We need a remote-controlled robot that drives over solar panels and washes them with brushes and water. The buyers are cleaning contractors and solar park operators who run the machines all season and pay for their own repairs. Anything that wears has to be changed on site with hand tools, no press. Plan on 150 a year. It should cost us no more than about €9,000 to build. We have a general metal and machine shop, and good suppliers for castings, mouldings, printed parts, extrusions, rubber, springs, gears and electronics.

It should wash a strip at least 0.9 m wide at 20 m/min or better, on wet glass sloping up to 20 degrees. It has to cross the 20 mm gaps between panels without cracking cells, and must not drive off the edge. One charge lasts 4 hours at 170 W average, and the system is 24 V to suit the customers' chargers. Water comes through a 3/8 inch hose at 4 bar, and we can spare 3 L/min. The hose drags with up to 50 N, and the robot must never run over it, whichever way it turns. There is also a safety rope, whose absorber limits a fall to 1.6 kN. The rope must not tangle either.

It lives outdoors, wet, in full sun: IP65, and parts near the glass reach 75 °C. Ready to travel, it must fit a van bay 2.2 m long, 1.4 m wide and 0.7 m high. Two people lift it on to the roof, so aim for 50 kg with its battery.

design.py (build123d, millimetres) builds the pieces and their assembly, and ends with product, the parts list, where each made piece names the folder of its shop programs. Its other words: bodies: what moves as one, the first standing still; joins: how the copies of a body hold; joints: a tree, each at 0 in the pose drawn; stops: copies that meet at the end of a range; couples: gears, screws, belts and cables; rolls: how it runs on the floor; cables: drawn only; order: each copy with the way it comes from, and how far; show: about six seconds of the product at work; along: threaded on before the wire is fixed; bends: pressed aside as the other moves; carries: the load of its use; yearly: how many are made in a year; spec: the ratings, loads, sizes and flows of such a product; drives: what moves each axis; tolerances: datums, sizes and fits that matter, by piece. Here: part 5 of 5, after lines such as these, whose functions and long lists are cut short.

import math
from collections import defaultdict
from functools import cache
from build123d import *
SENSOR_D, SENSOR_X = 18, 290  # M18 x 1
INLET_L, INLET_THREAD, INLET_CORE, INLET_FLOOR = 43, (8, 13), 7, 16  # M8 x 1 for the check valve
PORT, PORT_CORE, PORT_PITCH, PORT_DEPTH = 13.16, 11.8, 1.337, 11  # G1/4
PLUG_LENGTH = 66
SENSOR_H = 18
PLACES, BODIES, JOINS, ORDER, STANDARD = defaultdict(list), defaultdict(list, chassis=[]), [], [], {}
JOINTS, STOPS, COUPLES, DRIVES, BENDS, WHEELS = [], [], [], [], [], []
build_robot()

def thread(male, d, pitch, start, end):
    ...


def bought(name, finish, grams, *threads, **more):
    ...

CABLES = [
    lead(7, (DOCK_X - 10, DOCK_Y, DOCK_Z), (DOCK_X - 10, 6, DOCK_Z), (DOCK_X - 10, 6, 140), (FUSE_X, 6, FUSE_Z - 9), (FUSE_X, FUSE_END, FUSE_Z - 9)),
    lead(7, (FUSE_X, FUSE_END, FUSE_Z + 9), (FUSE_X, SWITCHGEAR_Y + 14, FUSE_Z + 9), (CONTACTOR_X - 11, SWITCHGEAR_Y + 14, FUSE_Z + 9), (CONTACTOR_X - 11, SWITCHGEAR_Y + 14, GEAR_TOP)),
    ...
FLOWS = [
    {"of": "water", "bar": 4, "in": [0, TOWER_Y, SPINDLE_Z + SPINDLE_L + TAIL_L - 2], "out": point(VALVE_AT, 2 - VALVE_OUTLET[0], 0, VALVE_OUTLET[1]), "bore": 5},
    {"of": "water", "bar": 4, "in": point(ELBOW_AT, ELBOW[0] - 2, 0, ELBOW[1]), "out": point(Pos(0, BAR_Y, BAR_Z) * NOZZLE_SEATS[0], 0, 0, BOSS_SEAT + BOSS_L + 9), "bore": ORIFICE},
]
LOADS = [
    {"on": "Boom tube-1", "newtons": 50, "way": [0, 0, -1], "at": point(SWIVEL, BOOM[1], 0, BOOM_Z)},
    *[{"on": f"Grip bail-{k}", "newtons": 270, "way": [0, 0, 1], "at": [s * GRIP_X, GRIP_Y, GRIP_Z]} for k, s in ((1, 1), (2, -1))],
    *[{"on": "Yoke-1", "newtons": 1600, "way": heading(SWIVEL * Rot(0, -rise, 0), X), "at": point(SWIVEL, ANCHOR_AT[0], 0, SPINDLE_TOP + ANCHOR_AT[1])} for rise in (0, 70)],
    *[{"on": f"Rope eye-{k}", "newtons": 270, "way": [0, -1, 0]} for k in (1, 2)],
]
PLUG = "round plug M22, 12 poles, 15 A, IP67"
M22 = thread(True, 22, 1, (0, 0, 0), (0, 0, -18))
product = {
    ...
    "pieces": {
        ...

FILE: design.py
        "Hose tail": bought("crimp hose tail 3/8 inch with swivelling G1/4 stud and seal", "nickel", 40, thread(True, PORT, PORT_PITCH, (0, 0, 0), (0, 0, -9)), material="brass CW617N"),
        "Feed elbow": bought("push-in swivel elbow M10 x 1 for 8 mm tube, with seal", "nickel", 18, thread(True, 10, 1, (0, 0, 0), (0, 0, -6)), material="brass CW617N"),
        "Check valve": bought("screw-in check valve M8 x 1, precoated with sealing thread lock", "stainless steel", 3, thread(True, INLET_THREAD[0], 1, (0, 0, 0), (0, 0, -8)), material="stainless steel 304"),
        "Fan nozzle": bought("flat fan nozzle M10 x 1, 110 degrees, 0.6 L/min at 4 bar", "stainless steel", 9, thread(True, 10, 1, (0, 0, 0), (0, 0, -6)), material="stainless steel 304"),
        "Water valve": bought("solenoid water valve G1/4, normally shut, 24 V 5 W, 10 bar, with long nipple and push-in swivel elbow for 8 mm tube", "black plastic", 155, thread(True, PORT, PORT_PITCH, (0, 0, 0), (0, 0, -9))),
        "Battery": bought("lithium-ion battery 24 V 30 Ah 60 A with protection board and thermistor", "blue plastic", 4900),
        "Battery dock": bought("floating blind-mate battery connector, 2 poles, 80 A", "black plastic", 55),
        "Motor driver": bought("brushless motor driver 24 V 15 A, current limit set to 12 A", "black paint", 150),
        "Contactor": bought("DC contactor 24 V 80 A, coil 2 W", "black plastic", 160),
        "Fuse holder": bought("two-way fuse holder with 60 A and 3 A blade fuses", "black plastic", 65),
        "Distribution block": bought("distribution block, 2 x 5 ways, 80 A, with four self-resetting 15 A breakers", "grey plastic", 110),
        "Radio receiver": bought("radio control receiver 2.4 GHz, 5 V, 200 m", "black plastic", 20),
        "Power button": bought("latching push button 22 mm, 24 V 5 A, IP67", "stainless steel", 35, M22),
        "Stop button": bought("latching stop button 22 mm, normally closed, 24 V 5 A, IP67", "stainless steel", 35, M22),
        "Panel nut": bought("panel nut M22 x 1", "nickel", 6, thread(False, 22, 1, (0, 0, 0), (0, 0, 4))),
        "Charge display": bought("battery charge display 24 V, IP65", "black plastic", 20),
        "Status lamp": bought("LED status lamp 24 V 1 W, IP67", "dark grey plastic", 18),
        "Membrane vent": bought("membrane vent M12 x 1.5", "black plastic", 4, thread(True, 12, 1.5, (0, 0, 0), (0, 0, -9))),
        "Edge sensor": bought("ultrasonic edge sensor 5 V, M18 x 1, 10 degree beam, IP67, with lead and plug", "black plastic", 15, thread(True, SENSOR_D, 1, (0, 0, 0), (0, 0, -SENSOR_H))),
        "Lead socket": bought("round panel socket M8, 3 poles, 3 A, IP67, with M12 x 1.5 fixing thread", "nickel", 8, thread(True, 12, 1.5, (0, 0, 0), (0, 0, -10)), thread(True, 8, 1, (0, 0, 3), (0, 0, 11))),
        "Lead plug": bought("round plug M8, 3 poles, 3 A, IP67", "black plastic", 5, thread(False, 8, 1, (0, 0, 0), (0, 0, 7))),
        "Brush socket": bought("round panel socket M22, 12 poles, 15 A, IP67", "black plastic", 25, M22, thread(True, 22, 1, (0, 0, 3), (0, 0, 15))),
        "Brush plug": bought(PLUG, "black plastic", 40, thread(False, 22, 1, (0, 0, 0), (0, 0, 11)), thread(True, 14, 1, (0, 0, PLUG_LENGTH - 12), (0, 0, PLUG_LENGTH))),
        "Brush plug nut": bought("cable nut M14 x 1 for round plug", "#8c2f3d plastic", 4, thread(False, 14, 1, (0, 0, 0), (0, 0, 12))),
        "Controller board": {"folder": "controller_board", "material": "FR4", "finish": "green"},
    },
    "bodies": dict(BODIES),
    "joins": JOINS,
    "joints": JOINTS,
    "stops": STOPS,
    "couples": COUPLES,
    "bends": BENDS,
    "drives": DRIVES,
    "rolls": {"along": [0, 1, 0], "wheels": WHEELS, "driven_by": "right roller 1"},
    "cables": CABLES,
    "order": ORDER,
    "tolerances": {"together": [["Hanger", "Outrigger cap"]]},  # each pair is screwed up, reamed through for its dowels and marked
    "carries": [{"on": ["Boom tube-1"], "newtons": 50}],
    "show": [
        {"move": {"front arm": 12, "rear arm": 12, "boom tilt": 30}, "seconds": 1},
        {"move": {"front arm": 0, "rear arm": 0, "boom tilt": 0, "front brush": 360, "rear brush": 360}, "seconds": 1},
        {"move": {"right track": 1080, "left track": 1080, "front brush": 2520, "rear brush": 2520, "boom swivel": -50}, "seconds": 2.5, "steady": True},
        {"move": {"right track": 360, "left track": 360, "front brush": 3960, "rear brush": 3960, "boom swivel": 130}, "seconds": 2, "steady": True},
    ],
    "spec": {"grams": 55000, "volts": 24, "watts": 170, "run_hours": 4, "ip": 65, "use": "outdoor, wet", "flows": FLOWS, "loads": LOADS},
}
